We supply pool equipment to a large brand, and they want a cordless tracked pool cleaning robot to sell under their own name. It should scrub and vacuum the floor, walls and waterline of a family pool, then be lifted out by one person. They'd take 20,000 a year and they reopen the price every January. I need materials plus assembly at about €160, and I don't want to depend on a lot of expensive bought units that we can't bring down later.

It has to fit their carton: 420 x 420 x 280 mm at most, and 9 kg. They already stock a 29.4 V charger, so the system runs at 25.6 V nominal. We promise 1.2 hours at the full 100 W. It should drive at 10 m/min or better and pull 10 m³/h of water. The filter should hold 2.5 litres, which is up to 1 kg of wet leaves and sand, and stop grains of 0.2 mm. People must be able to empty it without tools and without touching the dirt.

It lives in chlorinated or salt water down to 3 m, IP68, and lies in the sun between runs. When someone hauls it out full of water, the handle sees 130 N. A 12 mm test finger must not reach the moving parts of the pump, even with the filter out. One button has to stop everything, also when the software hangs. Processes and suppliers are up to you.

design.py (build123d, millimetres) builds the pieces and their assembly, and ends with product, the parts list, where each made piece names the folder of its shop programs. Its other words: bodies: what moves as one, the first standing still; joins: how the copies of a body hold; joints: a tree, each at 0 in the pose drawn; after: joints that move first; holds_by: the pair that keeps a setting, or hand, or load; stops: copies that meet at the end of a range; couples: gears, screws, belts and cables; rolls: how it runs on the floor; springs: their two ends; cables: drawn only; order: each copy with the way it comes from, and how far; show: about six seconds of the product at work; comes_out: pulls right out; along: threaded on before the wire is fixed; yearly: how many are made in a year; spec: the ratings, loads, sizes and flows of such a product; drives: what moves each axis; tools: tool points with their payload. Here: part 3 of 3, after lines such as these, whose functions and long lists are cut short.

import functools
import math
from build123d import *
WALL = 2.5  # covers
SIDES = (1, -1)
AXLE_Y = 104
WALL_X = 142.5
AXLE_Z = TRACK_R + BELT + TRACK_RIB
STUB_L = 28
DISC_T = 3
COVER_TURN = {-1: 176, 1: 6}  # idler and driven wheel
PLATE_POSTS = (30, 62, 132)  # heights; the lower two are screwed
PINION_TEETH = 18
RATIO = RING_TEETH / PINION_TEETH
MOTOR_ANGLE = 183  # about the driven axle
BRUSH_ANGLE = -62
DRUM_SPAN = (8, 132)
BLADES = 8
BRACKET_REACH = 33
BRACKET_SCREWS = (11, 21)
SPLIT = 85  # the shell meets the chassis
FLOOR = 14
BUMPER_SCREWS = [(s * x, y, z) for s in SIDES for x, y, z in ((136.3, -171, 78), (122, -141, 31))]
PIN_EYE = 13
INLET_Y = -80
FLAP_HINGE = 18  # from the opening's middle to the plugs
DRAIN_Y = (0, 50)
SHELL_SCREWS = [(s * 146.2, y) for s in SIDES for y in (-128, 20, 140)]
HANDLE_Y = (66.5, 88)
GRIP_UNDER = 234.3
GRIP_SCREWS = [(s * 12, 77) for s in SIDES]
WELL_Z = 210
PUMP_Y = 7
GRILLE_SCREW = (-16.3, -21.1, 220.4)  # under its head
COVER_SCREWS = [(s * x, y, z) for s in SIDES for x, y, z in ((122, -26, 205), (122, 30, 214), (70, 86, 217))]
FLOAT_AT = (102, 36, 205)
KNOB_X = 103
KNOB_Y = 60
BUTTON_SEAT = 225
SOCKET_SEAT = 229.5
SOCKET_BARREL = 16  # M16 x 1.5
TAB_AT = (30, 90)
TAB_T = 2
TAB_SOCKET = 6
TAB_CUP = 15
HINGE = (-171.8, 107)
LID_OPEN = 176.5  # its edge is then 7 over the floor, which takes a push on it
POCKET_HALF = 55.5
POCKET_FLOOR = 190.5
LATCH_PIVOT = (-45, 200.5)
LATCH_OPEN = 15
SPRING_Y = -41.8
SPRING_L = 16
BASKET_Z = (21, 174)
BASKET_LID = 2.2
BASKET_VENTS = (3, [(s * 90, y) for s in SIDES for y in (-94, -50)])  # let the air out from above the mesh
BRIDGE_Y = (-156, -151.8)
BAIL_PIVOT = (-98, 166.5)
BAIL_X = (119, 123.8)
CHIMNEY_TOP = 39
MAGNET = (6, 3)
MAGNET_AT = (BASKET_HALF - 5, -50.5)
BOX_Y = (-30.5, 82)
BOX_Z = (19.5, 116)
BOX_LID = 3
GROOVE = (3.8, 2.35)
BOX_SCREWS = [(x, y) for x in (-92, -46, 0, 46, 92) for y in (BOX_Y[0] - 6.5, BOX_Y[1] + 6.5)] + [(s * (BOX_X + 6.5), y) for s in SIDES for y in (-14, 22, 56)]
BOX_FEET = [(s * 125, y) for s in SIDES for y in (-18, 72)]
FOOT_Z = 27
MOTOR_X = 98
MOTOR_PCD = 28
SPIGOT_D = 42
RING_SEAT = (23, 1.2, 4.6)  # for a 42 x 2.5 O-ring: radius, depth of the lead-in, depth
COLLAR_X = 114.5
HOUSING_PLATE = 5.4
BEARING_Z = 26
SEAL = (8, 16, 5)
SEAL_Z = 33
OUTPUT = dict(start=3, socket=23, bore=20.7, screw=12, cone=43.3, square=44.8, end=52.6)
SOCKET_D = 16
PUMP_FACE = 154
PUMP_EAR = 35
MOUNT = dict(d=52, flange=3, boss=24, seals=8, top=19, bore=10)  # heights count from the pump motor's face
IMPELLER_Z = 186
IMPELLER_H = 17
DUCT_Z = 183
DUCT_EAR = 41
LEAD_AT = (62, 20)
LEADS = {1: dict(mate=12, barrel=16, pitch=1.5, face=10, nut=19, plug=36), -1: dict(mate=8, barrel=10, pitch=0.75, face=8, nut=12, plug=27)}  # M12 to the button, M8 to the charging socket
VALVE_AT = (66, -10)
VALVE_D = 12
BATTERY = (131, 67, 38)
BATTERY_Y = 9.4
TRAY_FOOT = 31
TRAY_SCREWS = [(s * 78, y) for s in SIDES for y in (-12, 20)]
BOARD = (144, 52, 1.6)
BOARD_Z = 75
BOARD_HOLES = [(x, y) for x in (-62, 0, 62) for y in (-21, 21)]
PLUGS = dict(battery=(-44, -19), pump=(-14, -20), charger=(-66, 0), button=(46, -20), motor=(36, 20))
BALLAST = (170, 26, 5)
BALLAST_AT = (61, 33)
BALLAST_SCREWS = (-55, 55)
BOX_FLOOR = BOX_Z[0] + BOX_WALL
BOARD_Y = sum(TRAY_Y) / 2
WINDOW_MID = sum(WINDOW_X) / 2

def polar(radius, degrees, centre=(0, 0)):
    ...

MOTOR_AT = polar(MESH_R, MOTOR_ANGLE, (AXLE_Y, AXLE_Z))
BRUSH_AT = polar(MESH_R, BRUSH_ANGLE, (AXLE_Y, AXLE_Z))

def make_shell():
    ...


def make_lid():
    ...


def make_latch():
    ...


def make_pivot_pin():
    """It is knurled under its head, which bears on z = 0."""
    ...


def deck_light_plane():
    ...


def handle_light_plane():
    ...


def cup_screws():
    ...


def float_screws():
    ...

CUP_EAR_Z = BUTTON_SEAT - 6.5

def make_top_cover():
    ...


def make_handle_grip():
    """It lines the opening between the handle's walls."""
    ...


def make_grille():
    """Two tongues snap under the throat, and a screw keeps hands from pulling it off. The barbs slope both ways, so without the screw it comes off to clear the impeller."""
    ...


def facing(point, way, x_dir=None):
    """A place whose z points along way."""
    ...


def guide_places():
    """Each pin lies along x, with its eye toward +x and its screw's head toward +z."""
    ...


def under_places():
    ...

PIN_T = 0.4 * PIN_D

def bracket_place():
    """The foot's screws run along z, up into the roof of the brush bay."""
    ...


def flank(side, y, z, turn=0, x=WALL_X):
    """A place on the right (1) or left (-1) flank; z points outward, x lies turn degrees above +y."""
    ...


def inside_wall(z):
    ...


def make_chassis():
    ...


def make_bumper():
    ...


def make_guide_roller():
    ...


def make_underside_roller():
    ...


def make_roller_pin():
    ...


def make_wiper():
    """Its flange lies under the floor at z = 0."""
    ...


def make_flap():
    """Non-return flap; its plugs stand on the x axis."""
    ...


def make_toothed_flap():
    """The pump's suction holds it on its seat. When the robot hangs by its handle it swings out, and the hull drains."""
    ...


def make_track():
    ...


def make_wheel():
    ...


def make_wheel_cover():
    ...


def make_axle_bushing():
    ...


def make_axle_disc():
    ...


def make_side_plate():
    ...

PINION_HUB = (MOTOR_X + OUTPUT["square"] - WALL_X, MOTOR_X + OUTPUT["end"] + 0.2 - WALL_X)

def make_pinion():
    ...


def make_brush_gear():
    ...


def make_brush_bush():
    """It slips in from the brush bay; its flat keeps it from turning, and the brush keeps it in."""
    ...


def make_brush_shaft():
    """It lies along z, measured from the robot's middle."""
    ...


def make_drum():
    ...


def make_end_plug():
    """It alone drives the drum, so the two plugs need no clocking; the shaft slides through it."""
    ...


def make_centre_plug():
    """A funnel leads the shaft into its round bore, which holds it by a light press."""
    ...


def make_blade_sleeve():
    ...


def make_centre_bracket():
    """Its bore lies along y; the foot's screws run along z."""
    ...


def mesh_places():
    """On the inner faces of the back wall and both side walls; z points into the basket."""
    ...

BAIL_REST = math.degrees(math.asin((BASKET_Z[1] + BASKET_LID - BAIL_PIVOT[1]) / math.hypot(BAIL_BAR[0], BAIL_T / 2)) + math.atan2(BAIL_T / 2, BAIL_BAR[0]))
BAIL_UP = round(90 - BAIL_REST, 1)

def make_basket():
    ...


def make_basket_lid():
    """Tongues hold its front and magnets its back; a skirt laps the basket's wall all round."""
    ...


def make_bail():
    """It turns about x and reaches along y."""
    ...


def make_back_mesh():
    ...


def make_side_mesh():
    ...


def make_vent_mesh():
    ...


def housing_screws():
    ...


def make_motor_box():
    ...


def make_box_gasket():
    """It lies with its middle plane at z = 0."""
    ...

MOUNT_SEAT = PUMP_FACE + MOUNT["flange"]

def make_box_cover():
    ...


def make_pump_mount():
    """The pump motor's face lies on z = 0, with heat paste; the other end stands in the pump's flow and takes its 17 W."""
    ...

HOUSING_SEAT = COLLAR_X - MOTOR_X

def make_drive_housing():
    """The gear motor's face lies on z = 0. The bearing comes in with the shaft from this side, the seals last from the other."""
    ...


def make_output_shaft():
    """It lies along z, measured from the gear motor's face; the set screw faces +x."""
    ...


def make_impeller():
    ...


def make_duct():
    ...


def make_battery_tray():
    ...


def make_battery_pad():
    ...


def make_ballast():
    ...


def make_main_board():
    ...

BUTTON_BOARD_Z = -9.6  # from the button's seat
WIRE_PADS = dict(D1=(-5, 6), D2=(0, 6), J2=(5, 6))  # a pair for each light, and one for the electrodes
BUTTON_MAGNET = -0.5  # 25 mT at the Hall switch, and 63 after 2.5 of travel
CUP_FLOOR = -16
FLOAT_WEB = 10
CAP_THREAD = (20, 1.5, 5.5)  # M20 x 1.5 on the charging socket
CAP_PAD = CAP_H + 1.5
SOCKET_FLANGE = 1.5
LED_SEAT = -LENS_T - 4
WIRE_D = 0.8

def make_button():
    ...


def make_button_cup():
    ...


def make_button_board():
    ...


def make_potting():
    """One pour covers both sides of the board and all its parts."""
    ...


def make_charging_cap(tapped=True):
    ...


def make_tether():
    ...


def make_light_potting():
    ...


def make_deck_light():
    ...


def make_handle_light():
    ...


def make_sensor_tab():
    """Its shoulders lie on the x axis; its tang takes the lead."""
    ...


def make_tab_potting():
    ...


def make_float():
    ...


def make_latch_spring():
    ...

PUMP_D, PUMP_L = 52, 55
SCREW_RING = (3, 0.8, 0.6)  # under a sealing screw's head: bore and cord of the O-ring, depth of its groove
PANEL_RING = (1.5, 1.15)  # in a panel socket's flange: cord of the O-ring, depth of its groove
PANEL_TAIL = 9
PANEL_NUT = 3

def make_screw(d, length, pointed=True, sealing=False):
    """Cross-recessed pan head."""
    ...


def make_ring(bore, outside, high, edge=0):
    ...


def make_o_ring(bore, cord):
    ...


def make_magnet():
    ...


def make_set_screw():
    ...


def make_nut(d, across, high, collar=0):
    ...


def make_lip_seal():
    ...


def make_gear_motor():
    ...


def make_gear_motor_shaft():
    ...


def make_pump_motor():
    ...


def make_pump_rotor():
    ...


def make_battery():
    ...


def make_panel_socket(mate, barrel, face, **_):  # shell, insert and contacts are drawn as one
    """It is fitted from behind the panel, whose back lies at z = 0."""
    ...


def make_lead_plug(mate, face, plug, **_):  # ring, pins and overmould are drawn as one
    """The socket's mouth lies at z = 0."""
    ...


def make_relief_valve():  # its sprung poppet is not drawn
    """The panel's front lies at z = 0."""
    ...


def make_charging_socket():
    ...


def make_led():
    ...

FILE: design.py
# ---- Places
def mesh_turn(angle):
    """How far a pinion at that angle is turned, so that its teeth lie in the ring's gaps."""
    return (angle * (1 - RATIO)) % (360 / PINION_TEETH)


def upward(x, y, z):
    """For a screw that is driven from below."""
    return facing((x, y, z), (0, 0, -1))


def drive_place(side, height=0, turn=0):
    return flank(side, *MOTOR_AT, turn, MOTOR_X + height)


def brush_place(side, x=WALL_X):
    return flank(side, *BRUSH_AT, mesh_turn(BRUSH_ANGLE), x)


def lead_place(side, z):
    return Pos(side * LEAD_AT[0], LEAD_AT[1], z)


def wheel_place(side, end, height=0, turn=0):
    return flank(side, end * AXLE_Y, AXLE_Z, turn, WALL_X + height)


CORNERS = [(side, end) for side in SIDES for end in SIDES]  # right driven, right idler, left driven, left idler
MOTOR_TURN = mesh_turn(MOTOR_ANGLE) + 80
DRUM_X = sum(DRUM_SPAN) / 2
BOX_TOP = BOX_Z[1] + BOX_LID
CAP_Z = SOCKET_SEAT + SOCKET_FLANGE
LED_Z = LED_SEAT - 1
RING_DEPTH = sum(RING_SEAT[1:]) / 2

if __name__ == "__main__":
    screw = functools.cache(make_screw)
    track, wheel, wheel_cover, side_plate = make_track(), make_wheel(), make_wheel_cover(), make_side_plate()
    bushing, disc, pinion, brush_gear, bush = make_axle_bushing(), make_axle_disc(), make_pinion(), make_brush_gear(), make_brush_bush()
    brush_shaft, drum, end_plug, centre_plug = make_brush_shaft(), make_drum(), make_end_plug(), make_centre_plug()
    toothed_flap, blade_sleeve = make_toothed_flap(), make_blade_sleeve()
    guide_roller, underside_roller, roller_pin, flap = make_guide_roller(), make_underside_roller(), make_roller_pin(), make_flap()
    side_mesh, vent_mesh, housing, output_shaft, ballast = make_side_mesh(), make_vent_mesh(), make_drive_housing(), make_output_shaft(), make_ballast()
    sensor_tab, tab_potting, light_potting, foam = make_sensor_tab(), make_tab_potting(), make_light_potting(), make_float()
    gear_motor, motor_shaft, set_screw, lip_seal = make_gear_motor(), make_gear_motor_shaft(), make_set_screw(), make_lip_seal()
    inner_ring, outer_ring, spigot_ring = make_ring(8, 10.6, 5), make_ring(10.6, 16, 5, 0.3), make_o_ring(SPIGOT_D, 2.5)
    screw_ring, pinion_washer, float_washer = make_o_ring(*SCREW_RING[:2]), make_ring(3.2, 9, 0.8), make_ring(4.3, 9, 0.8)
    pivot_pin, magnet, led, float_spacer = make_pivot_pin(), make_magnet(), make_led(), make_ring(3.7, 6, FLOAT_WEB)
    motor_screws = [Pos(polar(MOTOR_PCD / 2, 45 + 90 * k)) for k in range(4)]
    pins = guide_places() + under_places()
    lights = [plane.location for plane in (deck_light_plane(), handle_light_plane())]

    assembly = Compound(children=[
        Location() * make_chassis(),  # Chassis-1
        Location() * make_bumper(),  # Bumper-1
        *[Pos(X=s * WINDOW_MID) * toothed_flap for s in SIDES],  # Toothed flap
        Location() * make_shell(),  # Shell-1
        Location() * make_top_cover(),  # Top cover-1
        Location() * make_handle_grip(),  # Handle grip-1
        Location() * make_grille(),  # Grille-1
        Location() * make_lid(),  # Lid-1
        Location() * make_latch(),  # Latch-1
        Pos(0, SPRING_Y, POCKET_FLOOR) * make_latch_spring(),  # Latch spring-1
        *[flank(s, *HINGE, x=WALL_X - 0.15) * pivot_pin for s in SIDES],  # Hinge pin
        *[flank(s, *LATCH_PIVOT, x=POCKET_HALF + WALL - 0.15) * pivot_pin for s in SIDES],  # Latch pin
        *[flank(s, 0, AXLE_Z) * track for s in SIDES],  # Track
        *[flank(s, 0, AXLE_Z, 90 - 90 * s) * side_plate for s in SIDES],  # Side plate
        *[wheel_place(s, e) * wheel for s, e in CORNERS],  # Wheel
        *[wheel_place(s, e, turn=COVER_TURN[e]) * wheel_cover for s, e in CORNERS],  # Wheel cover
        *[wheel_place(s, e) * bushing for s, e in CORNERS],  # Axle bushing
        *[wheel_place(s, e, STUB_L) * disc for s, e in CORNERS],  # Axle disc
        *[brush_place(s) * brush_gear for s in SIDES],  # Brush gear
        *[flank(s, *BRUSH_AT) * bush for s in SIDES],  # Brush bush
        *[brush_place(s, 0) * brush_shaft for s in SIDES],  # Brush shaft
        *[brush_place(s, DRUM_X) * drum for s in SIDES],  # Drum
        *[brush_place(-s, -DRUM_SPAN[1]) * end_plug for s in SIDES],  # End plug
        *[brush_place(s, DRUM_SPAN[0]) * centre_plug for s in SIDES],  # Centre plug
        *[flank(s, *BRUSH_AT, 180 / BLADES, DRUM_X) * blade_sleeve for s in SIDES],  # Bladed sleeve
        bracket_place() * make_centre_bracket(),  # Centre bracket-1
        *[place * Rot(Y=90) * guide_roller for place in guide_places()],  # Guide roller
        *[place * Rot(Y=90) * underside_roller for place in under_places()],  # Underside roller
        *[place * roller_pin for place in pins],  # Roller pin
        Pos(Z=FLOOR) * make_wiper(),  # Wiper-1
        *[Pos(0, y - FLAP_HINGE, FLOOR) * flap for y in DRAIN_Y],  # Drain flap
        Pos(0, INLET_Y - FLAP_HINGE, CHIMNEY_TOP) * Rot(Y=180) * flap,  # Inlet flap-1
        Location() * make_basket(),  # Basket-1
        Location() * make_basket_lid(),  # Basket lid-1
        Pos(0, *BAIL_PIVOT) * Rot(X=BAIL_REST) * make_bail(),  # Bail-1
        *[flank(s, *BAIL_PIVOT, x=BAIL_X[1]) * pivot_pin for s in SIDES],  # Bail pin
        mesh_places()[0] * make_back_mesh(),  # Back mesh-1
        *[place * side_mesh for place in mesh_places()[1:]],  # Side mesh
        *[Pos(x, y, BASKET_Z[1] + BASKET_LID) * vent_mesh for x, y in BASKET_VENTS[1]],  # Vent mesh
        *[Pos(s * MAGNET_AT[0], MAGNET_AT[1], BASKET_Z[1] + z) * magnet for z in (-MAGNET[1], 0) for s in SIDES],  # Magnet
        Location() * make_motor_box(),  # Motor box-1
        Location() * make_box_cover(),  # Box cover-1
        Pos(0, sum(BOX_Y) / 2, BOX_Z[1] - GROOVE[1] / 2) * make_box_gasket(),  # Box gasket-1
        *[drive_place(s) * housing for s in SIDES],  # Drive housing
        *[drive_place(s, HOUSING_SEAT - RING_DEPTH) * spigot_ring for s in SIDES],  # Housing O-ring
        *[drive_place(s, turn=90) * gear_motor for s in SIDES],  # Gear motor
        *[drive_place(s, turn=MOTOR_TURN) * motor_shaft for s in SIDES],  # Gear motor shaft
        *[drive_place(s, turn=MOTOR_TURN) * output_shaft for s in SIDES],  # Output shaft
        *[drive_place(s, OUTPUT["screw"], MOTOR_TURN) * facing((SOCKET_D / 2, 0, 0), (1, 0, 0)) * set_screw for s in SIDES],  # Set screw
        *[drive_place(s, BEARING_Z) * outer_ring for s in SIDES],  # Bearing outer ring
        *[drive_place(s, BEARING_Z) * inner_ring for s in SIDES],  # Bearing inner ring
        *[drive_place(s, SEAL_Z + k * SEAL[2]) * lip_seal for s in SIDES for k in range(2)],  # Drive seal
        *[flank(s, *MOTOR_AT, MOTOR_TURN) * pinion for s in SIDES],  # Pinion
        *[flank(s, *MOTOR_AT, x=WALL_X + PINION_HUB[1]) * pinion_washer for s in SIDES],  # Pinion washer
        *[flank(s, *MOTOR_AT, x=WALL_X + PINION_HUB[1] + 0.8) * screw(3, 8, False) for s in SIDES],  # Pinion screw
        *[drive_place(s, HOUSING_PLATE) * at * screw(3, 10, False, True) for s in SIDES for at in motor_screws],  # Motor screw
        *[drive_place(s, HOUSING_PLATE + SCREW_RING[2] / 2) * at * screw_ring for s in SIDES for at in motor_screws],  # Motor screw ring

        Pos(0, PUMP_Y, PUMP_FACE) * make_pump_motor(),  # Pump motor-1
        Pos(0, PUMP_Y, PUMP_FACE) * make_pump_rotor(),  # Pump rotor-1
        Pos(0, PUMP_Y, PUMP_FACE) * make_pump_mount(),  # Pump mount-1
        Pos(0, PUMP_Y, MOUNT_SEAT + RING_DEPTH) * spigot_ring,  # Mount O-ring-1
        *[Pos(0, PUMP_Y, PUMP_FACE + MOUNT["seals"] + k * SEAL[2]) * lip_seal for k in range(2)],  # Pump seal
        Pos(0, PUMP_Y, IMPELLER_Z) * make_impeller(),  # Impeller-1
        Pos(0, PUMP_Y, IMPELLER_Z + IMPELLER_H) * make_nut(5, 8, 4.7, 1.5),  # Impeller nut-1
        Pos(0, PUMP_Y, DUCT_Z) * make_duct(),  # Duct-1
        lead_place(1, BOX_Z[1]) * make_panel_socket(**LEADS[1]),  # Button lead socket-1
        lead_place(1, BOX_Z[1] - PANEL_RING[1] / 2) * make_o_ring(LEADS[1]["barrel"], PANEL_RING[0]),  # Button lead O-ring-1
        lead_place(1, BOX_TOP) * make_nut(LEADS[1]["barrel"], LEADS[1]["nut"], PANEL_NUT),  # Button lead nut-1
        lead_place(1, BOX_Z[1] + LEADS[1]["face"]) * make_lead_plug(**LEADS[1]),  # Button lead plug-1
        lead_place(-1, BOX_Z[1]) * make_panel_socket(**LEADS[-1]),  # Charging lead socket-1
        lead_place(-1, BOX_Z[1] - PANEL_RING[1] / 2) * make_o_ring(LEADS[-1]["barrel"], PANEL_RING[0]),  # Charging lead O-ring-1
        lead_place(-1, BOX_TOP) * make_nut(LEADS[-1]["barrel"], LEADS[-1]["nut"], PANEL_NUT),  # Charging lead nut-1
        lead_place(-1, BOX_Z[1] + LEADS[-1]["face"]) * make_lead_plug(**LEADS[-1]),  # Charging lead plug-1
        Pos(*VALVE_AT, BOX_TOP) * make_relief_valve(),  # Relief valve-1
        Pos(*VALVE_AT, BOX_TOP - 0.1) * make_ring(VALVE_D, 15, 1.2),  # Valve sealing ring-1
        Pos(*VALVE_AT, BOX_Z[1] - 5) * make_nut(VALVE_D, 18, 5),  # Valve nut-1
        Pos(0, BATTERY_Y, BOX_FLOOR) * make_battery(),  # Battery-1
        Pos(0, BOARD_Y, BOX_FLOOR + BATTERY[2]) * make_battery_pad(),  # Battery pad-1
        Location() * make_battery_tray(),  # Battery tray-1
        *[Pos(0, BALLAST_AT[0], BALLAST_AT[1] + k * BALLAST[2]) * ballast for k in range(2)],  # Ballast
        Pos(0, BOARD_Y, BOARD_Z) * make_main_board(),  # Main board-1
        Pos(KNOB_X, KNOB_Y, BUTTON_SEAT) * make_button(),  # Button-1
        Pos(KNOB_X, KNOB_Y, BUTTON_SEAT + BUTTON_MAGNET) * magnet,  # Button magnet-1
        Pos(KNOB_X, KNOB_Y, BUTTON_SEAT) * make_button_cup(),  # Button cup-1
        Pos(KNOB_X, KNOB_Y, BUTTON_SEAT + BUTTON_BOARD_Z) * make_button_board(),  # Button board-1
        Pos(KNOB_X, KNOB_Y, BUTTON_SEAT) * make_potting(),  # Potting-1
        Pos(-KNOB_X, KNOB_Y, SOCKET_SEAT) * make_charging_socket(),  # Charging socket-1
        Pos(-KNOB_X, KNOB_Y, SOCKET_SEAT - 9) * make_nut(SOCKET_BARREL, 21, 5),  # Socket nut-1
        Pos(-KNOB_X, KNOB_Y, CAP_Z + 0.8) * make_o_ring(CAP_THREAD[0], 2),  # Cap O-ring-1
        Pos(-KNOB_X, KNOB_Y, CAP_Z) * make_charging_cap(),  # Charging cap-1
        Pos(-KNOB_X, KNOB_Y, CAP_Z + CAP_PAD + WIRE_D / 2) * Rot(Z=180) * make_tether(),  # Tether-1
        lights[0] * make_deck_light(),  # Deck light-1
        lights[1] * make_handle_light(),  # Handle light-1
        *[place * Pos(Z=LED_Z) * led for place in lights],  # LED
        *[place * light_potting for place in lights],  # Light potting
        *[Pos(s * TAB_AT[0], TAB_AT[1] + TAB_T / 2, WELL_Z) * Rot(X=90) * sensor_tab for s in SIDES],  # Sensor tab
        *[Pos(s * TAB_AT[0], TAB_AT[1]) * tab_potting for s in SIDES],  # Tab potting
        *[Pos(s * FLOAT_AT[0], *FLOAT_AT[1:]) * foam for s in SIDES],  # Float
        *[upward(x, y, FLOAT_AT[2]) * float_spacer for x, y in float_screws()],  # Float spacer
        *[upward(x, y, FLOAT_AT[2] - FLOAT_WEB) * float_washer for x, y in float_screws()],  # Float washer
        *[upward(x, y, FLOAT_AT[2] - FLOAT_WEB - 0.8) * screw(3.5, 19) for x, y in float_screws()],  # Float screw
        *[upward(x, y, z - 2) * screw(3.5, 13) for x, y, z in COVER_SCREWS],  # Top cover screw
        *[upward(x, y, CUP_EAR_Z - 2) * screw(2.2, 6.5) for x, y in cup_screws()],  # Cup screw
        *[upward(x, y, GRIP_UNDER + 2) * screw(2.2, 6.5) for x, y in GRIP_SCREWS],  # Grip screw
        Pos(*GRILLE_SCREW) * screw(2.2, 6.5),  # Grille screw-1
        Pos(-KNOB_X, KNOB_Y, CAP_Z + CAP_PAD + WIRE_D) * screw(2.2, 4.5),  # Cap screw-1
        *[Pos(x, y, SPLIT + 3) * screw(3.5, 13) for x, y in SHELL_SCREWS],  # Shell screw
        *[Pos(x, y, z + 3) * screw(2.9, 9.5) for x, y, z in BUMPER_SCREWS],  # Bumper screw
        *[place * Pos(PIN_EYE, 0, PIN_T / 2) * screw(2.2, 6.5) for place in pins],  # Roller screw
        *[bracket_place() * Pos(k, 0, 3 - BRACKET_REACH) * screw(2.9, 9.5) for k in BRACKET_SCREWS],  # Bracket screw
        *[flank(-s, 0, z, x=-inside_wall(z)) * screw(3.5, 32) for s in SIDES for z in PLATE_POSTS[:2]],  # Side plate screw
        *[wheel_place(s, e, STUB_L + DISC_T) * screw(4.2, 16) for s, e in CORNERS],  # Axle screw
        *[Pos(x, y, FOOT_Z + 3) * screw(4.2, 13) for x, y in BOX_FEET],  # Foot screw
        *[Pos(x, y, BOX_TOP) * screw(3.5, 13) for x, y in BOX_SCREWS],  # Box screw
        *[flank(s, y, z, x=COLLAR_X + 3) * screw(3.5, 13) for s in SIDES for y, z in housing_screws()],  # Housing screw
        *[upward(s * PUMP_EAR, PUMP_Y, PUMP_FACE - 3) * screw(3.5, 13) for s in SIDES],  # Pump screw
        *[Pos(s * DUCT_EAR, PUMP_Y, DUCT_Z + 3) * screw(3.5, 13) for s in SIDES],  # Duct screw
        *[Pos(x, y, TRAY_FOOT + WALL) * screw(2.9, 9.5) for x, y in TRAY_SCREWS],  # Tray screw
        *[Pos(x, BOARD_Y + y, BOARD_Z + BOARD[2]) * screw(2.9, 9.5) for x, y in BOARD_HOLES],  # Board screw
        *[Pos(x, BALLAST_AT[0], BALLAST_AT[1] + 2 * BALLAST[2]) * screw(4.2, 19) for x in BALLAST_SCREWS],  # Ballast screw
    ])


# ---- The product
NAVY, BLACK, GREY = "#1f3a73 plastic", "#2b2b2d plastic", "#c4c4c6 plastic"
UP, DOWN, ACROSS = [0, 0, 1], [0, 0, -1], [1, 0, 0]
PAIR = ("red rubber", "black rubber")
SIDE_NAMES = {1: "right", -1: "left"}
LEAD_NAMES = {1: "Button lead", -1: "Charging lead"}
GEAR_MOTOR = "planetary gear motor 36 mm, 24 V 15 W, 110 rpm, 1 N m, with Hall encoder"
PUMP_MOTOR = "brushless DC motor 52 mm, 24 V 80 W, 3000 rpm, 0.2 N m"
LIP_SEAL = {"bought": "rotary shaft seal 8x16x5, NBR, stainless spring", "material": "rubber NBR", "finish": "black rubber"}
SEALING_SCREW = "sealing screw M3x10, A4, with a nitrile O-ring under its pan head"
RESIN = {"bought": "epoxy potting resin", "finish": BLACK, "material": "resin"}
PLUG_TOP = BOARD_Z + BOARD[2] + 7


def made(folder, material, finish, **more):
    return {"folder": folder, "material": material, "finish": finish, **more}


def thread(male, d, pitch, start, end, at=(0, 0)):
    return {"male": male, "d": d, "pitch": pitch, "from": [*at, start], "to": [*at, end]}


def copies(name, *numbers):
    return [f"{name}-{n}" for n in numbers]


def every(name, count):
    return copies(name, *range(1, count + 1))


def put(names, way=None, travel=30, **more):
    step = {"put": [names] if isinstance(names, str) else names, **more}
    return {**step, "from": list(way), "travel": travel} if way else step


def group(name, *steps):
    return {"group": name, "steps": list(steps)}


def hinge(name, at, axis=ACROSS, on="frame", **more):
    return {"name": name, "type": "hinge", "on": on, "moves": name, "at": list(at), "axis": axis, **more}


def cable(d, *points, finish="black rubber"):
    return {"d": d, "finish": finish, "through": [["frame", list(at), list(way)] for at, way in points]}


def plug(name, side=1):
    return (side * PLUGS[name][0], BOARD_Y + PLUGS[name][1], PLUG_TOP), DOWN


def panel_connector(side, pins, grams):
    """The four pieces that take a lead through the box's cover."""
    name, lead = LEAD_NAMES[side], LEADS[side]
    mate, barrel, pitch, face = (lead[key] for key in ("mate", "barrel", "pitch", "face"))
    kind, nylon = f"circular connector M{mate} A, {pins}, IP68", {"finish": BLACK, "material": "PA6"}
    return {
        f"{name} socket": {"bought": f"{kind}, potted panel socket with wires", **nylon, "grams": grams, "threads": [thread(True, barrel, pitch, 0, face), thread(False, mate, 1, face, 1)]},
        f"{name} O-ring": {"bought": f"ORING {barrel}x{PANEL_RING[0]}"},
        f"{name} nut": {"bought": f"nylon panel nut M{barrel}x{pitch}", **nylon, "threads": [thread(False, barrel, pitch, 0, PANEL_NUT)]},
        f"{name} plug": {"bought": f"{kind}, plug moulded onto its lead", **nylon, "grams": grams, "threads": [thread(True, mate, 1, 1.5 - face, 0)]},
    }


def leads(name, side, *heights):
    """From the top cover to its plug, with slack to lay the shell beside the chassis; and from the panel socket to the board, with slack to plug it in while the box's cover is off."""
    x, y = side * LEAD_AT[0], LEAD_AT[1]
    loop = [((88, 66, 196), (-1, 0.5, 0)), ((52, 96, 178), (-0.3, 0.6, -1)), ((46, 132, 125), (0, 0.5, -1)), ((72, 142, 97), (1, 0, 0)), ((88, 122, 106), (0, -1, 0.6)), ((62, 96, 142), (-0.2, -0.7, 0.7)), ((62, 42, 182), (0, -1, 0))]
    over_motor = [((75, 22, 94), (1, 0.3, 0)), ((90, 44, 104), (0, 1, 0.2)), ((70, 66, 106), (-1, 0, 0)), ((48, 44, 105), (0, -1, 0)), ((47, 22, 102), (0.1, -1, -0.1))]
    slack, inner_slack = ([((side * u, v, w), (side * a, b, c)) for (u, v, w), (a, b, c) in way] for way in (loop, over_motor))
    top = BOX_Z[1] + LEADS[side]["face"] + LEADS[side]["plug"]
    return cable(4, *(((side * KNOB_X, KNOB_Y, z), DOWN) for z in heights), *slack, ((x, y, top), DOWN)), cable(2.5, ((x, y, BOX_Z[1] - PANEL_TAIL), DOWN), *inner_slack, plug(name))


def into_cup(pair, side):
    x, y = WIRE_PADS[pair][0] + side, WIRE_PADS[pair][1]
    return ((KNOB_X + x / 2, KNOB_Y + 2.6, BUTTON_SEAT + CUP_FLOOR - 2), UP), ((KNOB_X + x / 2, KNOB_Y + 2.6, BUTTON_SEAT + CUP_FLOOR + 2), UP), ((KNOB_X + x, KNOB_Y + y, BUTTON_SEAT + BUTTON_BOARD_Z), UP)


def led_lead(plane, side):
    return tuple(plane.from_local_coords((side * 1.27, 0, LED_Z - 4))), tuple(-plane.z_dir)


def wheel_name(side, end):
    return f"{SIDE_NAMES[side]} {'track' if end > 0 else 'idler'}"


def drive_steps(n, side):
    name, out, inward = SIDE_NAMES[side], (side, 0, 0), (-side, 0, 0)
    return [
        group(f"{name} shaft", put(f"Output shaft-{n}"), put([f"Bearing outer ring-{n}", f"Bearing inner ring-{n}"], out)),
        group(f"{name} motor", put([f"Gear motor-{n}", f"Gear motor shaft-{n}"]), put(f"@{name} shaft", out), put(f"Set screw-{n}", (0, *polar(1, MOTOR_TURN)), 10)),
        group(
            f"{name} drive", put(f"Drive housing-{n}"), put(f"Housing O-ring-{n}", inward), put(f"@{name} motor", inward, 60),
            *(put([f"Motor screw-{k}", f"Motor screw ring-{k}"], out, 55) for k in range(4 * n - 3, 4 * n + 1)), *(put(seal, out) for seal in copies("Drive seal", 2 * n - 1, 2 * n)),
        ),
    ]


def brush_steps(n, side):
    name, out, inward = f"{SIDE_NAMES[side]} brush", (side, 0, 0), (-side, 0, 0)
    return [
        put(f"Brush bush-{n}", inward, 15),
        group(name, put(f"Drum-{n}"), put(f"Bladed sleeve-{n}", out, 130), put(f"Centre plug-{n}", inward, 15), put(f"End plug-{n}", out, 15)),
        put(f"@{name}", (0, 0.3, -1), 80),
        group(f"{name} shaft", put(f"Brush shaft-{n}"), put(f"Brush gear-{n}", out, 25)),
        put(f"@{name} shaft", out, 160),
    ]


ROLLERS = every("Guide roller", 4) + every("Underside roller", 5)
ROLLER_PLACES = guide_places() + under_places()


def roller_steps(numbers, way):
    steps = []
    for n in numbers:
        along = Plane(ROLLER_PLACES[n - 1]).x_dir
        steps += [group(f"roller {n}", put(f"Roller pin-{n}"), put(ROLLERS[n - 1], tuple(-along), 20)), put(f"@roller {n}", way, 25)]
    return [*steps, put(copies("Roller screw", *numbers), way, 15)]


def on_both_sides(name, count, travel=40, sign=1):
    half = count // 2
    return [put(copies(name, *range(1 + k * half, 1 + (k + 1) * half)), (sign * side, 0, 0), travel) for k, side in enumerate(SIDES)]


product = {
    "name": "Cordless tracked pool cleaner",
    "yearly": 20000,
    "pieces": {
        "Chassis": made("chassis", "ABS", BLACK),
        "Bumper": made("bumper", "ABS", "#151517 plastic"),
        "Toothed flap": made("toothed_flap", "TPE", "#9a9a9c plastic"),
        "Shell": made("shell", "ASA", NAVY),
        "Top cover": made("top_cover", "ASA", NAVY),
        "Handle grip": made("handle_grip", "ASA", NAVY),
        "Grille": made("grille", "ASA", NAVY),
        "Lid": made("lid", "ASA", NAVY),
        "Latch": made("latch", "ASA", GREY),
        "Latch spring": made("latch_spring", "stainless steel 304", "stainless steel"),
        "Hinge pin": made("pivot_pin", "stainless steel 316", "stainless steel"),
        "Latch pin": made("pivot_pin", "stainless steel 316", "stainless steel"),
        "Bail pin": made("pivot_pin", "stainless steel 316", "stainless steel"),
        "Track": made("track", "TPU", GREY),
        "Side plate": made("side_plate", "ABS", BLACK),
        "Wheel": made("wheel", "acetal (POM)", BLACK),
        "Wheel cover": made("wheel_cover", "ABS", BLACK),
        "Axle bushing": made("axle_bushing", "HDPE", "white plastic"),
        "Axle disc": made("axle_disc", "HDPE", "white plastic"),
        "Pinion": made("pinion", "acetal (POM)", "white plastic"),
        "Brush gear": made("brush_gear", "acetal (POM)", "white plastic"),
        "Brush bush": made("brush_bush", "HDPE", BLACK),
        "Brush shaft": made("brush_shaft", "stainless steel 316", "stainless steel"),
        "Drum": made("drum", "PVC", BLACK),
        "End plug": made("end_plug", "PVC", BLACK),
        "Centre plug": made("centre_plug", "PVC", BLACK),
        "Bladed sleeve": made("blade_sleeve", "TPE", "#9a9a9c plastic"),
        "Centre bracket": made("centre_bracket", "acetal (POM)", BLACK),
        "Guide roller": made("guide_roller", "acetal (POM)", GREY),
        "Underside roller": made("underside_roller", "acetal (POM)", BLACK),
        "Roller pin": made("roller_pin", "stainless steel 316", "stainless steel"),
        "Wiper": made("wiper", "TPE", "#3a3a3c plastic"),
        "Drain flap": made("flap", "silicone", "#3a3a3c plastic"),
        "Inlet flap": made("flap", "silicone", GREY),
        "Basket": made("basket", "PP", "#77787b plastic"),
        "Basket lid": made("basket_lid", "PP", "#77787b plastic"),
        "Bail": made("bail", "PP-GF30", "#55575b plastic"),
        "Back mesh": made("back_mesh", "PP", "white plastic"),
        "Side mesh": made("side_mesh", "PP", "white plastic"),
        "Vent mesh": made("vent_mesh", "PP", "white plastic"),
        "Motor box": made("motor_box", "PBT-GF30", "#55575b plastic"),
        "Box cover": made("box_cover", "PBT-GF30", "#55575b plastic"),
        "Box gasket": made("box_gasket", "silicone", "#b5482f plastic"),
        "Drive housing": made("drive_housing", "PBT-GF30", BLACK),
        "Output shaft": made("output_shaft", "stainless steel 316", "stainless steel"),
        "Pump mount": made("pump_mount", "aluminium 6061-T6", "aluminium"),
        "Impeller": made("impeller", "PP-GF30", BLACK),
        "Duct": made("duct", "ABS", BLACK),
        "Battery tray": made("battery_tray", "ABS", BLACK),
        "Battery pad": made("battery_pad", "foam", BLACK),
        "Ballast": made("ballast", "mild steel S235", "zinc steel"),
        "Main board": made("main_board", "FR4", "green"),
        "Button": made("button", "silicone", "#9a9a9c plastic"),
        "Button cup": made("button_cup", "ABS", BLACK),
        "Button board": made("button_board", "FR4", "green"),
        "Charging cap": made("charging_cap", "PC", "clear"),
        "Tether": made("tether", "stainless steel 316", "stainless steel"),
        "Deck light": made("deck_light", "PC", "#5c6068 plastic"),
        "Handle light": made("handle_light", "PC", "#19c3c9 plastic"),
        "Sensor tab": made("sensor_tab", "stainless steel 316", "blackened steel"),
        "Float": made("float", "foam", "white plastic"),  # rigid and closed-celled, so that depth does not shrink it
        "Gear motor": {"bought": GEAR_MOTOR, "finish": "zinc steel", "grams": 350, "threads": [thread(False, 3, 0.5, 0, -7, polar(MOTOR_PCD / 2, 45 + 90 * k)) for k in range(4)]},
        "Gear motor shaft": {"bought": GEAR_MOTOR, "finish": "stainless steel", "grams": 10},
        "Pump motor": {"bought": PUMP_MOTOR, "finish": "zinc steel", "grams": 300},
        "Pump rotor": {"bought": PUMP_MOTOR, "finish": "stainless steel", "grams": 130, "threads": [thread(True, 5, 0.8, IMPELLER_Z - PUMP_FACE + IMPELLER_H + 7.5, IMPELLER_Z - PUMP_FACE + IMPELLER_H - 3.5)]},
        "Battery": {"bought": "lithium-ion battery 7S2P, 25.6 V 5 Ah, with protection board and thermistor", "finish": "#2a6fd0 plastic", "grams": 700},  # built in: it comes out after both drives
        "Charging socket": {"bought": "sealed two-pin charging socket M16, IP68, 30 V 3 A, with moulded-on lead", "finish": BLACK, "material": "PA6", "grams": 12, "threads": [thread(True, *CAP_THREAD[:2], SOCKET_FLANGE + CAP_THREAD[2], SOCKET_FLANGE), thread(True, SOCKET_BARREL, 1.5, -12, 0)]},
        "Socket nut": {"bought": "nylon lock nut M16x1.5", "finish": BLACK, "material": "PA6", "threads": [thread(False, SOCKET_BARREL, 1.5, 0, 5)]},
        **panel_connector(1, "8 pins, 30 V 2 A", 12),
        **panel_connector(-1, "3 pins, 60 V 3 A", 5),
        "Relief valve": {"bought": "pressure relief valve M12x1.5 for battery boxes, IP68, opens at 0.3 bar", "finish": BLACK, "material": "PA6", "threads": [thread(True, VALVE_D, 1.5, -9, 0)]},
        "Valve nut": {"bought": "nylon lock nut M12x1.5", "finish": BLACK, "material": "PA6", "threads": [thread(False, VALVE_D, 1.5, 0, 5)]},
        "Drive seal": LIP_SEAL,
        "Pump seal": LIP_SEAL,
        "Valve sealing ring": {"bought": "flat sealing ring 12x15x1.2, EPDM", "finish": "black rubber", "material": "rubber EPDM"},
        "Motor screw": {"bought": SEALING_SCREW, "finish": "stainless steel", "material": "stainless steel 316", "threads": [thread(True, 3, 0.5, 0, -10)]},
        "Motor screw ring": {"bought": SEALING_SCREW, "finish": "black rubber", "material": "rubber NBR"},
        "Float spacer": {"bought": "nylon spacer sleeve 3.7x6x10", "finish": "white plastic", "material": "PA6"},
        "Potting": RESIN,
        "Light potting": RESIN,
        "Tab potting": RESIN,
        "Pinion washer": {"bought": "large washer ISO 7093 M3, A4", "finish": "stainless steel", "material": "stainless steel 316"},
        "Bearing outer ring": {"bought": "BEARING 688"},
        "Bearing inner ring": {"bought": "BEARING 688"},
        "Housing O-ring": {"bought": "ORING 42x2.5"},
        "Mount O-ring": {"bought": "ORING 42x2.5"},
        "Cap O-ring": {"bought": "ORING 20x2"},
        "Magnet": {"bought": "MAGNET 6x3"},
        "Button magnet": {"bought": "MAGNET 6x3"},
        "LED": {"bought": "LED 3"},
        **{
            name: {"bought": size, "finish": "stainless steel", "material": "stainless steel 316"}
            for size, names in {  # set screws and M3 screws go in with thread locker
                "ISO4026 M4x5": ["Set screw"],
                "ISO7045 M3x8": ["Pinion screw"],
                "ISO7040 M5": ["Impeller nut"],
                "ISO7089 M4": ["Float washer"],
                "TAPPING 2.2x4.5": ["Cap screw"],
                "TAPPING 2.2x6.5": ["Cup screw", "Grip screw", "Grille screw", "Roller screw"],
                "TAPPING 2.9x9.5": ["Bumper screw", "Bracket screw", "Tray screw", "Board screw"],
                "TAPPING 3.5x13": ["Top cover screw", "Shell screw", "Box screw", "Housing screw", "Pump screw", "Duct screw"],
                "TAPPING 3.5x19": ["Float screw"],
                "TAPPING 3.5x32": ["Side plate screw"],
                "TAPPING 4.2x13": ["Foot screw"],
                "TAPPING 4.2x16": ["Axle screw"],
                "TAPPING 4.2x19": ["Ballast screw"],
            }.items()
            for name in names
        },
    },
    "bodies": {
        "frame": ["Chassis-1"],
        **{wheel_name(s, e): [f"Wheel-{n}", f"Wheel cover-{n}"] for n, (s, e) in enumerate(CORNERS, 1)},
        **{f"{SIDE_NAMES[s]} motor": [f"{name}-{n}" for name in ("Gear motor shaft", "Output shaft", "Set screw", "Bearing inner ring", "Pinion", "Pinion washer", "Pinion screw")] for n, s in enumerate(SIDES, 1)},
        **{f"{SIDE_NAMES[s]} brush": [f"{name}-{n}" for name in ("Brush shaft", "Brush gear", "Drum", "End plug", "Centre plug", "Bladed sleeve")] for n, s in enumerate(SIDES, 1)},
        "impeller": ["Pump rotor-1", "Impeller-1", "Impeller nut-1"],
        "lid": ["Lid-1", "Latch spring-1", *every("Latch pin", 2)],
        "latch": ["Latch-1"],
        "basket": ["Basket-1", "Basket lid-1", "Back mesh-1", *every("Side mesh", 2), *every("Vent mesh", 4), "Inlet flap-1", *every("Magnet", 4)],
        "bail": ["Bail-1", *every("Bail pin", 2)],
        **{f"roller {n}": [roller] for n, roller in enumerate(ROLLERS, 1)},
    },
    "joins": [
        ["Grille-1", "Top cover-1", "snap"],
        ["Wiper-1", "Chassis-1", "snap"],
        ["Inlet flap-1", "Basket-1", "snap"],
        ["Magnet-3", "Magnet-1", "magnet"],
        ["Magnet-4", "Magnet-2", "magnet"],
        ["Battery pad-1", "Battery tray-1", "glue"],
        ["Button board-1", "Potting-1", "glue"],
        ["Potting-1", "Button cup-1", "glue"],
        ["Button magnet-1", "Button-1", "glue"],
        *([copy, "Shell-1", "glue"] for copy in every("Sensor tab", 2) + every("Tab potting", 2)),
        *([seal, "Pump mount-1", "press"] for seal in every("Pump seal", 2)),
        *([f"Drive seal-{n}", f"Drive housing-{(n + 1) // 2}", "press"] for n in range(1, 5)),
        *([flap, "Bumper-1", "snap"] for flap in every("Toothed flap", 2)),
        *([flap, "Chassis-1", "snap"] for flap in every("Drain flap", 2)),
        *([mesh, "Basket-1", "weld"] for mesh in ["Back mesh-1", *every("Side mesh", 2)]),  # by ultrasound, round every window
        *([mesh, "Basket lid-1", "weld"] for mesh in every("Vent mesh", 4)),
        *([f"Magnet-{n}", "Basket-1" if n < 3 else "Basket lid-1", "press"] for n in range(1, 5)),  # epoxy coated, and shut in by melting the pocket's rim
        *(join for n, light in enumerate(("Deck light-1", "Handle light-1"), 1) for join in ([light, "Top cover-1", "glue"], [f"LED-{n}", light, "glue"], [f"Light potting-{n}", light, "glue"])),
        *([f"{a}-{n}", b.format(n), how] for n in (1, 2) for a, b, how in (
            ("Hinge pin", "Shell-1", "press"), ("Latch pin", "Lid-1", "press"), ("Bail pin", "Bail-1", "press"), ("Bearing inner ring", "Output shaft-{}", "press"),
            ("Brush gear", "Brush shaft-{}", "press"), ("Centre plug", "Brush shaft-{}", "press"), ("Centre plug", "Drum-{}", "glue"), ("End plug", "Drum-{}", "glue"),
            ("Bladed sleeve", "Drum-{}", "press"),  # stretched on
        )),
        *([f"Wheel cover-{n}", f"Wheel-{n}", "snap"] for n in range(1, 5)),
    ],
    "joints": [
        *(hinge(wheel_name(s, e), (s * (WALL_X + STUB_L / 2), e * AXLE_Y, AXLE_Z)) for s, e in CORNERS),
        *(hinge(f"{SIDE_NAMES[s]} motor", (s * (MOTOR_X + BEARING_Z), *MOTOR_AT)) for s in SIDES),
        *(hinge(f"{SIDE_NAMES[s]} brush", (s * DRUM_X, *BRUSH_AT)) for s in SIDES),
        hinge("impeller", (0, PUMP_Y, PUMP_FACE), UP),
        hinge("lid", (0, *HINGE), range=[0, LID_OPEN], after={"latch": LATCH_OPEN}, holds_by=["Latch-1", "Top cover-1"]),
        hinge("latch", (0, *LATCH_PIVOT), [-1, 0, 0], "lid", range=[0, LATCH_OPEN]),
        {"name": "basket", "type": "slide", "on": "frame", "moves": "basket", "at": [0, INLET_Y, BASKET_Z[0]], "axis": UP, "range": [0, 210], "after": {"latch": LATCH_OPEN, "lid": LID_OPEN}, "comes_out": True, "holds_by": "hand"},
        hinge("bail", (0, *BAIL_PIVOT), on="basket", range=[0, BAIL_UP], after={"latch": LATCH_OPEN, "lid": LID_OPEN}, holds_by="hand"),
        *(hinge(f"roller {n}", place.position) for n, place in enumerate(ROLLER_PLACES, 1)),
    ],
    "stops": [
        {"joint": "lid", "at": 0, "between": ["Lid-1", "Shell-1"]},
        {"joint": "lid", "at": LID_OPEN, "between": ["Lid-1", "Bumper-1"]},
        {"joint": "latch", "at": 0, "between": ["Latch-1", "Lid-1"]},
        {"joint": "latch", "at": LATCH_OPEN, "between": ["Latch-1", "Lid-1"]},
        {"joint": "basket", "at": 0, "between": ["Basket-1", "Chassis-1"]},
        {"joint": "bail", "at": 0, "between": ["Bail-1", "Basket lid-1"]},
        {"joint": "bail", "at": BAIL_UP, "between": ["Bail-1", "Basket-1"]},
    ],
    "couples": [
        couple
        for n, s in enumerate(SIDES, 1)
        for couple in (
            {"follows": f"{SIDE_NAMES[s]} motor", "drive": wheel_name(s, 1), "ratio": RATIO, "between": [f"Pinion-{n}", f"Wheel-{2 * n - 1}"]},
            {"follows": wheel_name(s, -1), "drive": wheel_name(s, 1), "between": copies("Wheel", 2 * n, 2 * n - 1), "belt": f"Track-{n}"},
            {"follows": f"{SIDE_NAMES[s]} brush", "drive": wheel_name(s, 1), "ratio": RATIO, "between": [f"Brush gear-{n}", f"Wheel-{2 * n - 1}"]},
        )
    ],
    "drives": [
        *({"joint": wheel_name(s, 1), "by": [f"Gear motor-{n}", f"Gear motor shaft-{n}"], "rated": 4, "peak": 8, "speed": 140} for n, s in enumerate(SIDES, 1)),
        {"joint": "impeller", "by": ["Pump motor-1", "Pump rotor-1"], "rated": 0.2, "peak": 0.4, "speed": 18000},
    ],
    "tools": [{"on": "Basket-1", "at": [0, INLET_Y, 100], "payload_kg": 1}],  # wet leaves and sand
    "rolls": {"along": [0, 1, 0], "wheels": [[wheel_name(s, e), f"Wheel-{n}"] for n, (s, e) in enumerate(CORNERS, 1)]},
    "springs": [{"copy": "Latch spring-1", "from": ["lid", [0, SPRING_Y, POCKET_FLOOR]], "to": ["latch", [0, SPRING_Y, POCKET_FLOOR + SPRING_L]]}],
    # Rails: 25.6 V (29.4 V full) from the battery through a 10 A fuse, 4 A at 100 W and 8.5 A peak; 3.3 V, 0.6 A, from the step-down converter.
    # Charging: 29.4 V, 2 A from the socket, through the M8 connector, a fuse, a diode and a switch that the controller shuts only while the pack's thermistor reads 0 to 45 C.
    # Track motors: a DRV8871 bridge each, limited to 1.15 A, which is 8 N m at the wheel; their Hall encoders go to the controller in the same six-core lead.
    # Pump motor: a DRV8316 bridge, 3 A, which itself limits the current to 6.2 A, or 0.4 N m; it is commutated by the back-EMF, over a three-core lead. Its heat leaves through the pump mount.
    # Button: its Hall switch clears a latch that cuts all three bridges, whatever the controller does; the controller sets the latch again to start.
    # Off: while the latch is clear, the pump's bridge sleeps and the encoders have no supply.
    # Both LEDs and both water electrodes end on the button board, whose six-core lead ends in the M12 connector. There is no brake and no fan.
    # No two plugs are alike, inside the box or on it.
    "cables": [
        cable(4, ((-BATTERY[0] / 2, 37, 44), (-1, 0, 0)), ((-88, 18, 48), (0, -1, 0.3)), ((-88, -4, 76), UP), ((-64, -11, 104), ACROSS), plug("battery"), finish="red rubber"),
        *(cable(3, ((s * 7.5, MOTOR_AT[0], MOTOR_AT[1] + 19.5), UP), ((s * 21, 43, 108), (s, -1, 0)), plug("motor", s)) for s in SIDES),
        cable(3, ((PUMP_D / 2, PUMP_Y, 108), ACROSS), ((76, 1, 106), (1, -0.1, 0)), ((88, -10, 104), (0, -1, -0.1)), ((74, -21, 101), (-1, 0, -0.1)), ((0, -20, 95), (-1, 0.1, -0.2)), plug("pump")),
        *leads("button", 1, BUTTON_SEAT + BUTTON_BOARD_Z, BUTTON_SEAT + CUP_FLOOR - 2),
        *leads("charger", -1, SOCKET_SEAT - 22),
        *(
            cable(0.9, led_lead(deck_light_plane(), s), ((20, -29, 178 + s / 2), ACROSS), ((58, 5, 190 + s / 2), (0, 1, 0)), ((85, 54, 198 + s / 2), (1, 0.5, 0)), *into_cup("D1", s), finish=colour)
            for s, colour in zip(SIDES, PAIR)
        ),
        *(
            cable(0.9, led_lead(handle_light_plane(), s), ((-59 + s / 2, 83 - s / 2, 233), (-1, 0, -0.4)), ((-63 + s, 77, 229), (0, -1, -1)), ((-62, 68 + s, 212), DOWN), *(((x, 64 + s, 196), ACROSS) for x in (0, 85)), *into_cup("D2", s), finish=colour)
            for s, colour in zip(SIDES, PAIR)
        ),
        *(cable(1, *(((s * TAB_AT[0], TAB_AT[1], WELL_Z - z), DOWN) for z in (TAB_SOCKET + 5, TAB_CUP + 1)), ((s * TAB_AT[0] + 12, 84, 187 + 1.5 * s), (1, -0.4, 0.2)), ((85, 73 + s, 201 + s), ACROSS), *into_cup("J2", s)) for s in SIDES),
        cable(0.8, ((-KNOB_X - 3, KNOB_Y - 2, CAP_Z + CAP_PAD + 0.5), (-1, -0.5, 0.1)), ((-KNOB_X - 21, KNOB_Y - 11, CAP_Z + 8), DOWN), ((-KNOB_X - 11.8, KNOB_Y - 6.2, SOCKET_SEAT + 0.8), (1, 0.5, 0)), finish="stainless steel"),
    ],
    "order": [
        *(step for n, s in enumerate(SIDES, 1) for step in drive_steps(n, s)),
        group("pump", put("Pump mount-1"), put("Mount O-ring-1", UP), put(["Pump motor-1", "Pump rotor-1"], DOWN, 70)),
        group(
            "box cover", put("Box cover-1"), put("@pump", DOWN, 100), put(every("Pump screw", 2), DOWN, 60), *(put(seal, UP, 60) for seal in every("Pump seal", 2)),
            *(put([f"{name} {part}-1" for name in LEAD_NAMES.values()], way) for part, way in (("O-ring", DOWN), ("socket", DOWN), ("nut", UP))),
            put("Valve sealing ring-1", UP), put("Relief valve-1", UP), put("Valve nut-1", DOWN, 15),
        ),
        group("battery tray", put("Battery tray-1"), put("Battery pad-1", DOWN, 40)),
        group(
            "sealed box", put("Motor box-1"), put("Ballast-1", UP, 90), put("Ballast-2", UP, 90), put(every("Ballast screw", 2), UP, 100),
            put("Battery-1", UP, 100), put("@battery tray", UP, 90), put(every("Tray screw", 4), UP, 100), put("Main board-1", UP, 50), put(every("Board screw", 6), UP, 60),
            *(put(f"@{SIDE_NAMES[s]} drive", (s, 0, 0), 120) for s in SIDES), *on_both_sides("Housing screw", 8),
            put("Box gasket-1", UP, 10), put("@box cover", UP), put(every("Box screw", 16), UP),
            put("Impeller-1", UP), put("Impeller nut-1", UP, 15), put("Duct-1", UP), put(every("Duct screw", 2), UP),
        ),
        group("bumper", put("Bumper-1"), put(every("Toothed flap", 2), (0, -1, 0)), *roller_steps(range(1, 5), (0, -1, 0))),
        group("button", put("Button cup-1"), put("Button board-1", UP, 15), put("Potting-1", in_place="poured")),
        *(
            group(light.lower(), put(f"{light}-1"), put(f"LED-{n}", tuple(-plane.z_dir), 15), put(f"Light potting-{n}", in_place="poured"))
            for n, (light, plane) in enumerate((("Deck light", deck_light_plane()), ("Handle light", handle_light_plane())), 1)
        ),
        group("button cap", put("Button-1"), put("Button magnet-1", DOWN, 10)),
        group(
            "top cover", put("Top cover-1"), put("@deck light", tuple(deck_light_plane().z_dir), 20), put("@handle light", (0, -1, 0), 20), put("Handle grip-1", DOWN, 40), put(every("Grip screw", 2), DOWN),
            put("Grille-1", UP), put("Grille screw-1", UP), put("@button cap", DOWN, 40), put("@button", DOWN), put(every("Cup screw", 3), DOWN),
            put("Charging socket-1", UP), put("Socket nut-1", DOWN), put("Cap O-ring-1", UP, 15), put("Charging cap-1", UP, 15), put("Tether-1", UP, 10), put("Cap screw-1", UP, 15),
        ),
        group("lid", put("Lid-1"), put("Latch spring-1", UP, 25), put("Latch-1", UP, 40), *on_both_sides("Latch pin", 2, 17)),
        group("top", put("@top cover"), put("@lid", (0, -1, -1.2), 20)),
        group(
            "shell", put("Shell-1"), put(every("Sensor tab", 2), UP, 15),
            put("@top", UP, 150), *on_both_sides("Hinge pin", 2, 20), put(every("Top cover screw", 6), DOWN, 140), put(every("Tab potting", 2), in_place="poured"),
            put(every("Float", 2), DOWN, 130), put(every("Float spacer", 4), DOWN, 130), put(every("Float washer", 4), DOWN, 120), put(every("Float screw", 4), DOWN, 140),
        ),
        group("basket lid", put("Basket lid-1"), put(every("Vent mesh", 4), UP, 10), put(copies("Magnet", 3, 4), UP, 10)),
        group(
            "basket", put("Basket-1"), put(copies("Magnet", 1, 2), DOWN, 10), put("Back mesh-1", (0, -1, 0), 10), *on_both_sides("Side mesh", 2, 10, -1), put("Inlet flap-1", UP, 20),
            put("@basket lid", (0, *polar(1, 57)), 60, turn={"at": [0, BRIDGE_Y[1], 136.7], "axis": ACROSS, "angle": 12}), put("Bail-1", UP), *on_both_sides("Bail pin", 2, 17),
        ),
        put("Chassis-1"),
        put(["Wiper-1", *every("Drain flap", 2)], DOWN, 15),
        *roller_steps(range(5, 10), DOWN),
        *on_both_sides("Side plate", 2),
        *on_both_sides("Side plate screw", 4, 35, -1),
        put("@bumper", UP, 80),
        put(every("Bumper screw", 4), UP, 70),
        put("Centre bracket-1", DOWN, 60),
        put(every("Bracket screw", 2), DOWN, 60),
        *(step for n, s in enumerate(SIDES, 1) for step in brush_steps(n, s)),
        put("@sealed box", UP, 140),
        put(every("Foot screw", 4), UP, 110),
        *on_both_sides("Pinion", 2, 15),
        *on_both_sides("Pinion washer", 2, 15),
        *on_both_sides("Pinion screw", 2, 15),
        put("@basket", UP, 100),
        put([f"{name} plug-1" for name in LEAD_NAMES.values()], UP, 15),
        put("@shell", UP, 130),
        put(every("Shell screw", 6), UP, 20),
        *(step for name in ("Axle bushing", "Wheel", "Axle disc", "Axle screw") for step in on_both_sides(name, 4)),
        *(put(track, in_place="wound") for track in every("Track", 2)),  # an endless belt, stretched over both wheels
        *on_both_sides("Wheel cover", 4, 15),
    ],
    "show": [
        {"light": True, "seconds": 0.3},
        {"move": {"roll": 300, "impeller": 2160}, "seconds": 2.2, "steady": True},
        {"move": {"roll": 0, "impeller": 4320}, "seconds": 1.5, "steady": True},
        {"move": {"latch": LATCH_OPEN}, "seconds": 0.4},
        {"move": {"lid": LID_OPEN}, "seconds": 1.2},
        {"move": {"bail": BAIL_UP}, "seconds": 0.4},
        {"move": {"basket": 170}, "seconds": 1},
    ],
    "spec": {
        "size": [365, 370, 250], "grams": 8000, "volts": 25.6, "watts": 100, "ip": 68, "run_hours": 1.2,
        "loads": [{"on": "Handle grip-1", "newtons": 130, "way": UP, "at": [0, sum(HANDLE_Y) / 2, GRIP_UNDER]}],  # lifted out of the pool, full of water
    },
}
